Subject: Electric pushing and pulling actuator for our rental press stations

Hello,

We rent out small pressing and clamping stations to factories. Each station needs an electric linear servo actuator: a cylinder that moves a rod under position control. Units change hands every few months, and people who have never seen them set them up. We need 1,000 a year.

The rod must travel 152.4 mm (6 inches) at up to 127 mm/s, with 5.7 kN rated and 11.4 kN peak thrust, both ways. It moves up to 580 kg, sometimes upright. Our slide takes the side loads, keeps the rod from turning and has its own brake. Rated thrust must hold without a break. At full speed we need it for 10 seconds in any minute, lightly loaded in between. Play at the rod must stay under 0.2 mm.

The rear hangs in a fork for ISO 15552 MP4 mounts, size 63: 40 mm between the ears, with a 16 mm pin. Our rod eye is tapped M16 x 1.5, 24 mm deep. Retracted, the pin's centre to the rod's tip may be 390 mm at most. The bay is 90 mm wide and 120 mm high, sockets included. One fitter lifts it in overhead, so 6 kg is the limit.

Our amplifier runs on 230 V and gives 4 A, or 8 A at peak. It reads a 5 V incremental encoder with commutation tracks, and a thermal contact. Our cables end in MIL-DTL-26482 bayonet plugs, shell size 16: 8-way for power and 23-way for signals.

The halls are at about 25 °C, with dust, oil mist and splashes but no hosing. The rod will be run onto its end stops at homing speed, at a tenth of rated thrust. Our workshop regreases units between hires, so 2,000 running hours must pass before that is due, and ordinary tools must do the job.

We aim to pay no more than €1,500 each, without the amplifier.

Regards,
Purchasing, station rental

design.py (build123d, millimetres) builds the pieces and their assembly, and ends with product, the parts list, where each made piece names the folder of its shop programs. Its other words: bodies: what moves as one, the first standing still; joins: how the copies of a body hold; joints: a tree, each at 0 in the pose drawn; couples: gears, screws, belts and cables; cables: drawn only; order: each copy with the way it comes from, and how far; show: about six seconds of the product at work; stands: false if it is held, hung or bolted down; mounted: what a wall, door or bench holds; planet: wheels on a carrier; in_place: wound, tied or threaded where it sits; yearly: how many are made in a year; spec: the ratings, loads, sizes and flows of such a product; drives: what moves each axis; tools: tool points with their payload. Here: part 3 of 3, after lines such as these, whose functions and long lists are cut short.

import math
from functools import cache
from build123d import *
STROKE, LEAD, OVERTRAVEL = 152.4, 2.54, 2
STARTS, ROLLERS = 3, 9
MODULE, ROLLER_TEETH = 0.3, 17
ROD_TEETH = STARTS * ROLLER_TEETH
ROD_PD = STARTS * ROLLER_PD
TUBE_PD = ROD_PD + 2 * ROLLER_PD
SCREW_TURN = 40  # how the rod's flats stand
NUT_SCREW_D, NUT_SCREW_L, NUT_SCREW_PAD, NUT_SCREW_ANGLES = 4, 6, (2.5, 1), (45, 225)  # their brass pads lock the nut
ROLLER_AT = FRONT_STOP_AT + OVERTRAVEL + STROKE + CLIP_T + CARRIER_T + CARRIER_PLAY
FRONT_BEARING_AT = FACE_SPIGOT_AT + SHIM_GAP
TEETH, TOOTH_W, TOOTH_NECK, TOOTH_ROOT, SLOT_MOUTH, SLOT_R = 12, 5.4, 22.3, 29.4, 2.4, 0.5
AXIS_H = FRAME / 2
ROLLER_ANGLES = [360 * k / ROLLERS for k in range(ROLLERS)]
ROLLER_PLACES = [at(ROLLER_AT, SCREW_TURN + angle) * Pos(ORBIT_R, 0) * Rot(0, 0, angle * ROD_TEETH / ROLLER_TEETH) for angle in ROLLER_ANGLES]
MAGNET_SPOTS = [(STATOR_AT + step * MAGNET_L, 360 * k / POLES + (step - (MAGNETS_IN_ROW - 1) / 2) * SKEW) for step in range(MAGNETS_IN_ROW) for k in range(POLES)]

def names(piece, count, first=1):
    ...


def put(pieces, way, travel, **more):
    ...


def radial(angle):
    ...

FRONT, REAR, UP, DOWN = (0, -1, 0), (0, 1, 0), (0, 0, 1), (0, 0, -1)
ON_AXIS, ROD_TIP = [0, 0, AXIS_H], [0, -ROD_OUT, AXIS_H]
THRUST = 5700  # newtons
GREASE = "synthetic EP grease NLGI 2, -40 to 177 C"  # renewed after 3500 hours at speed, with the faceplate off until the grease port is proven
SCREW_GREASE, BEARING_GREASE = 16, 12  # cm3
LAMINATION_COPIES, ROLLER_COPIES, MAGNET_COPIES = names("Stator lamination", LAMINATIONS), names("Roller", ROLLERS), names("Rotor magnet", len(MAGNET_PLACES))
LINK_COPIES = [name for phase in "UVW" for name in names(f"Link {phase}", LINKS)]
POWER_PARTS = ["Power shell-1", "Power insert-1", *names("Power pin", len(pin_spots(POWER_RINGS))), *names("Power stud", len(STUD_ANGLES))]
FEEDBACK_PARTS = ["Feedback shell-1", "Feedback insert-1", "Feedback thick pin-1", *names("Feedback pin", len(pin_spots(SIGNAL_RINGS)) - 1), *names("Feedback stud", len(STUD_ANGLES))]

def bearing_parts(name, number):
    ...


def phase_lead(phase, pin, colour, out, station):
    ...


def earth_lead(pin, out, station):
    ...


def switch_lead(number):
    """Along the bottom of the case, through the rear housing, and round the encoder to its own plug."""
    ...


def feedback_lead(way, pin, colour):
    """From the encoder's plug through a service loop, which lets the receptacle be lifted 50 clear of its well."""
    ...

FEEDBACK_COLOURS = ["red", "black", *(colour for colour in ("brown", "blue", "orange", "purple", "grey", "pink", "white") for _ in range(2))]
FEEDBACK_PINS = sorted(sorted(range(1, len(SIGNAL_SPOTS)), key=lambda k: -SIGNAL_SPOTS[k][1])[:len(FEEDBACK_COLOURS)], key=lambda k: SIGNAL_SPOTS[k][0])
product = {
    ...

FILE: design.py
    "joints": [
        # The range is the amplifier's. The stops lie 2 beyond each end. It homes on one at 2 mm/s and a tenth of rated current, then backs off to the index pulse.
        # Until it has homed, 2 mm/s is the amplifier's limit. An upright axis homes upward, with the current for the load's weight added.
        {"name": "stroke", "type": "slide", "on": "frame", "moves": "rod", "at": ON_AXIS, "axis": FRONT, "range": [0, STROKE]},
        {"name": "rotor", "type": "hinge", "on": "frame", "moves": "rotor", "at": [0, FRONT_BEARING_AT, AXIS_H], "axis": REAR},
        {"name": "carrier", "type": "hinge", "on": "rod", "moves": "carrier", "at": [0, ROLLER_AT, AXIS_H], "axis": REAR},
        *[{"name": f"roller {k + 1}", "type": "hinge", "on": "carrier", "moves": f"roller {k + 1}", "at": list(place.position), "axis": REAR} for k, place in enumerate(ROLLER_PLACES)],
    ],
    # The thrust passes from flank to flank, tube to rollers to rod; the flanks' play is less than the carriers', so the journals carry none of it.
    "couples": [
        {"follows": "rotor", "drive": "stroke", "ratio": 360 / LEAD, "between": ["Rotor tube-1", "Roller-1"], "starts": STARTS},
        {"follows": "carrier", "drive": "rotor", "ratio": TUBE_PD / (TUBE_PD + ROD_PD), "between": ["Roller-1", "Rotor tube-1"], "planet": True},
        *[{"follows": f"roller {k + 1}", "drive": "carrier", "ratio": ROD_TEETH / ROLLER_TEETH, "between": [name, "Rod-1"], "planet": True} for k, name in enumerate(ROLLER_COPIES)],
    ],
    # 1 N m/A with warm magnets, and 60 V at 1000 rpm: 3 N m (6 at peak) up to 3000 rpm, through a greased lead of 2.54 at 77 per cent.
    # Duty in still air at 25 C, where the body sheds 120 W: rated thrust without a break up to 10 mm/s (winding 92 W, screw 17 W);
    # rated thrust at full speed (330 W) for a fifth of the time, a minute at most in one run. The amplifier's limits are set to this.
    "drives": [{"joint": "stroke", "by": ["Stator coil-1", "Rotor magnet-1"], "rated": THRUST, "peak": 2 * THRUST, "speed": 127}],
    # The payload is the mass that the thrust moves along the rod, and the machine's guides take side loads.
    "tools": [{"on": "Rod-1", "at": ROD_TIP, "payload_kg": 580}],
    # Supply, all from the external amplifier, which has the fuses and the current limit, and whose torque-off input the stop circuit opens once the rod is at rest and the slide's brake has closed:
    #   motor: 230 V rms from a 325 V bus, 3.1 A, 6.5 A peak; power receptacle (13 A), three 0.8 mm2 leads, splices, links, coils, star link
    #   earth: power receptacle, 0.8 mm2 lead, ring terminal under its own screw on the case; its seat, the housing's joint faces and all threads are left bare
    #     the bond goes on through the block's screws and serrated washers into its bare counterbores, and through the flange screws and lock washers into each shell: 0.1 ohm at most
    #   encoder: 5 V, 0.15 A; feedback receptacle, two supply leads and six signal pairs (A, B, index, U, V, W), keyed plug
    #   thermal switch: the amplifier's 24 V input, 10 mA; feedback receptacle, two leads to the encoder's plug, its through socket, keyed plug, two double-insulated leads
    #     pad, cap and resin part it from the winding, and are tested at 3 kV
    "cables": [
        phase_lead(0, 3, "brown", (-20, 21), 188), phase_lead(1, 4, "black", (8, 21), 198), phase_lead(2, 5, "blue", (20, 21), 186), earth_lead(1, (-9, 20.5), 194),
        switch_lead(0), switch_lead(1),
        *[feedback_lead(way, pin, colour) for way, (pin, colour) in enumerate(zip(FEEDBACK_PINS, FEEDBACK_COLOURS))],
    ],
    "order": [
        {"put": ["Case-1"]},
        put("Dowel-1", FRONT, 10), put("Dowel-2", REAR, 10),
        {"group": "stator", "steps": [
            {"put": LAMINATION_COPIES[:1]},
            *[put(name, REAR, 5) for name in LAMINATION_COPIES[1:]],
            put("End insulator-1", FRONT, 10), put("End insulator-2", REAR, 10),
            put(names("Slot liner", TEETH), REAR, 85),
            {"put": names("Stator coil", TEETH), "in_place": "wound"},
            put(names("Slot separator", TEETH), REAR, 90),
            {"put": LINK_COPIES, "in_place": "wound"},
            put("Star link-1", REAR, 10), put(names("Phase splice", 3), REAR, 10), put("Switch pad-1", REAR, 10), put("Thermal switch-1", REAR, 10),
            {"put": ["Front potting-1", "Rear potting-1"], "in_place": "poured"},
            put("Lead guard-1", REAR, 15)]},
        # A jig turns the phase leads to the case's wire hole.
        put("@stator", REAR, 160), put("Wire sleeve-1", UP, 10),
        {"group": "rotor", "steps": [
            {"put": ["Rotor tube-1"]},
            {"group": "rear stop", "steps": [{"put": ["Rear bumper-1"]}, put("Thrust disc-1", FRONT, 10)]},
            put("@rear stop", REAR, 20), put("Encoder stub-1", REAR, 20),
            *[put(name, radial(angle), 15) for name, (_, angle) in zip(MAGNET_COPIES, MAGNET_SPOTS)],
            {"put": ["Magnet wrap-1"], "in_place": "wound"},
            put(bearing_parts("Front bearing", 2), FRONT, 45), put(bearing_parts("Front bearing", 1), FRONT, 30),
            put("Locknut-1", FRONT, 15), *[put(name, radial(angle), 10) for name, angle in zip(names("Locking screw", 2), NUT_SCREW_ANGLES)]]},
        put("@rotor", FRONT, 260), put("Preload shim-1", FRONT, 20),
        put(bearing_parts("Rear bearing", 1), REAR, 55),
        {"group": "rear housing", "steps": [{"put": ["Rear housing-1"]}, put("Housing O-ring-1", FRONT, 10), put("Wave spring-1", FRONT, 25)]},
        put("@rear housing", REAR, 65),  # the thermal switch's plug is drawn through its passage first
        {"group": "screw", "steps": [
            {"put": ["Rod-1"]},
            *[put(name, radial(SCREW_TURN + angle), 10) for name, angle in zip(ROLLER_COPIES, ROLLER_ANGLES)],
            put("Carrier ring-1", FRONT, 240), put("Carrier ring-2", REAR, 15),
            put("Circlip-1", FRONT, 235), put("Circlip-2", REAR, 10)]},
        put("@screw", FRONT, 210, lead=LEAD, at=ON_AXIS, note=f"coat the tube's thread, rollers, teeth, journals and thrust disc with {SCREW_GREASE} cm3 of {GREASE}"),
        {"group": "faceplate", "steps": [
            {"put": ["Faceplate-1"]},
            put("Grease nipple-1", UP, 10),
            put("Gland O-ring-1", FRONT, 25), put("Faceplate O-ring-1", REAR, 10),
            {"group": "gland", "steps": [{"put": ["Gland-1"]}, put("Rod seal-1", FRONT, 20), put("Wiper-1", FRONT, 10)]},
            put("@gland", FRONT, 25), put("Front bumper-1", REAR, 25), put("Stop washer-1", REAR, 25), put(names("Tie rod", 4), REAR, 20)]},
        put("@faceplate", FRONT, 290, note="grease wiper and seal, and slide them over a 0.05 fitting sleeve that covers thread and flats"),
        put(["Encoder body-1", "Encoder hub-1", "Encoder tether-1"], REAR, 35), put(names("Tether screw", 2), REAR, 35),
        {"group": "cover", "steps": [{"put": ["Rear cover-1"]}, put("Eye bush-1", radial(0), 20), put("Eye bush-2", radial(180), 20), put("Cover O-ring-1", FRONT, 10)]},
        put("@cover", REAR, 35), put(names("Tie washer", 4), REAR, 15), put(names("Tie nut", 4), REAR, 15),
        put("Earth terminal-1", UP, 10), put("Lock washer-9", UP, 10), put("Earth screw-1", UP, 15),
        put("Block gasket-1", UP, 10), put("Connector block-1", UP, 20), put(names("Bond washer", 4), UP, 10), put(names("Block screw", 4), UP, 25),
        put(names("Flange gasket", 2), UP, 10), put(POWER_PARTS, UP, 15),
        # The hub has slid freely while the nuts closed the stack. Now a current holds the rotor, and the hub is phased and locked through the well.
        put("Set screw-1", UP, 50), put("Switch plug-1", UP, 35), put("Encoder plug-1", UP, 35), put(FEEDBACK_PARTS, UP, 15),
        put(names("Lock washer", 8), UP, 15), put(names("Flange screw", 8), UP, 20),
        put(["Rating label-1", "Type label-1"], UP, 10),
    ],
    "show": [{"move": {"stroke": STROKE}, "seconds": 2}, {"move": {"stroke": 60}, "seconds": 1.2}, {"move": {"stroke": 110}, "seconds": 1}, {"move": {"stroke": 0}, "seconds": 1.8}],
    "stands": False,
    "mounted": ["Rear cover-1"],
    "spec": {"grams": 5200, "volts": 230, "watts": 940, "loads": [{"on": "Rod-1", "newtons": THRUST, "way": list(REAR), "at": ROD_TIP}]},
}
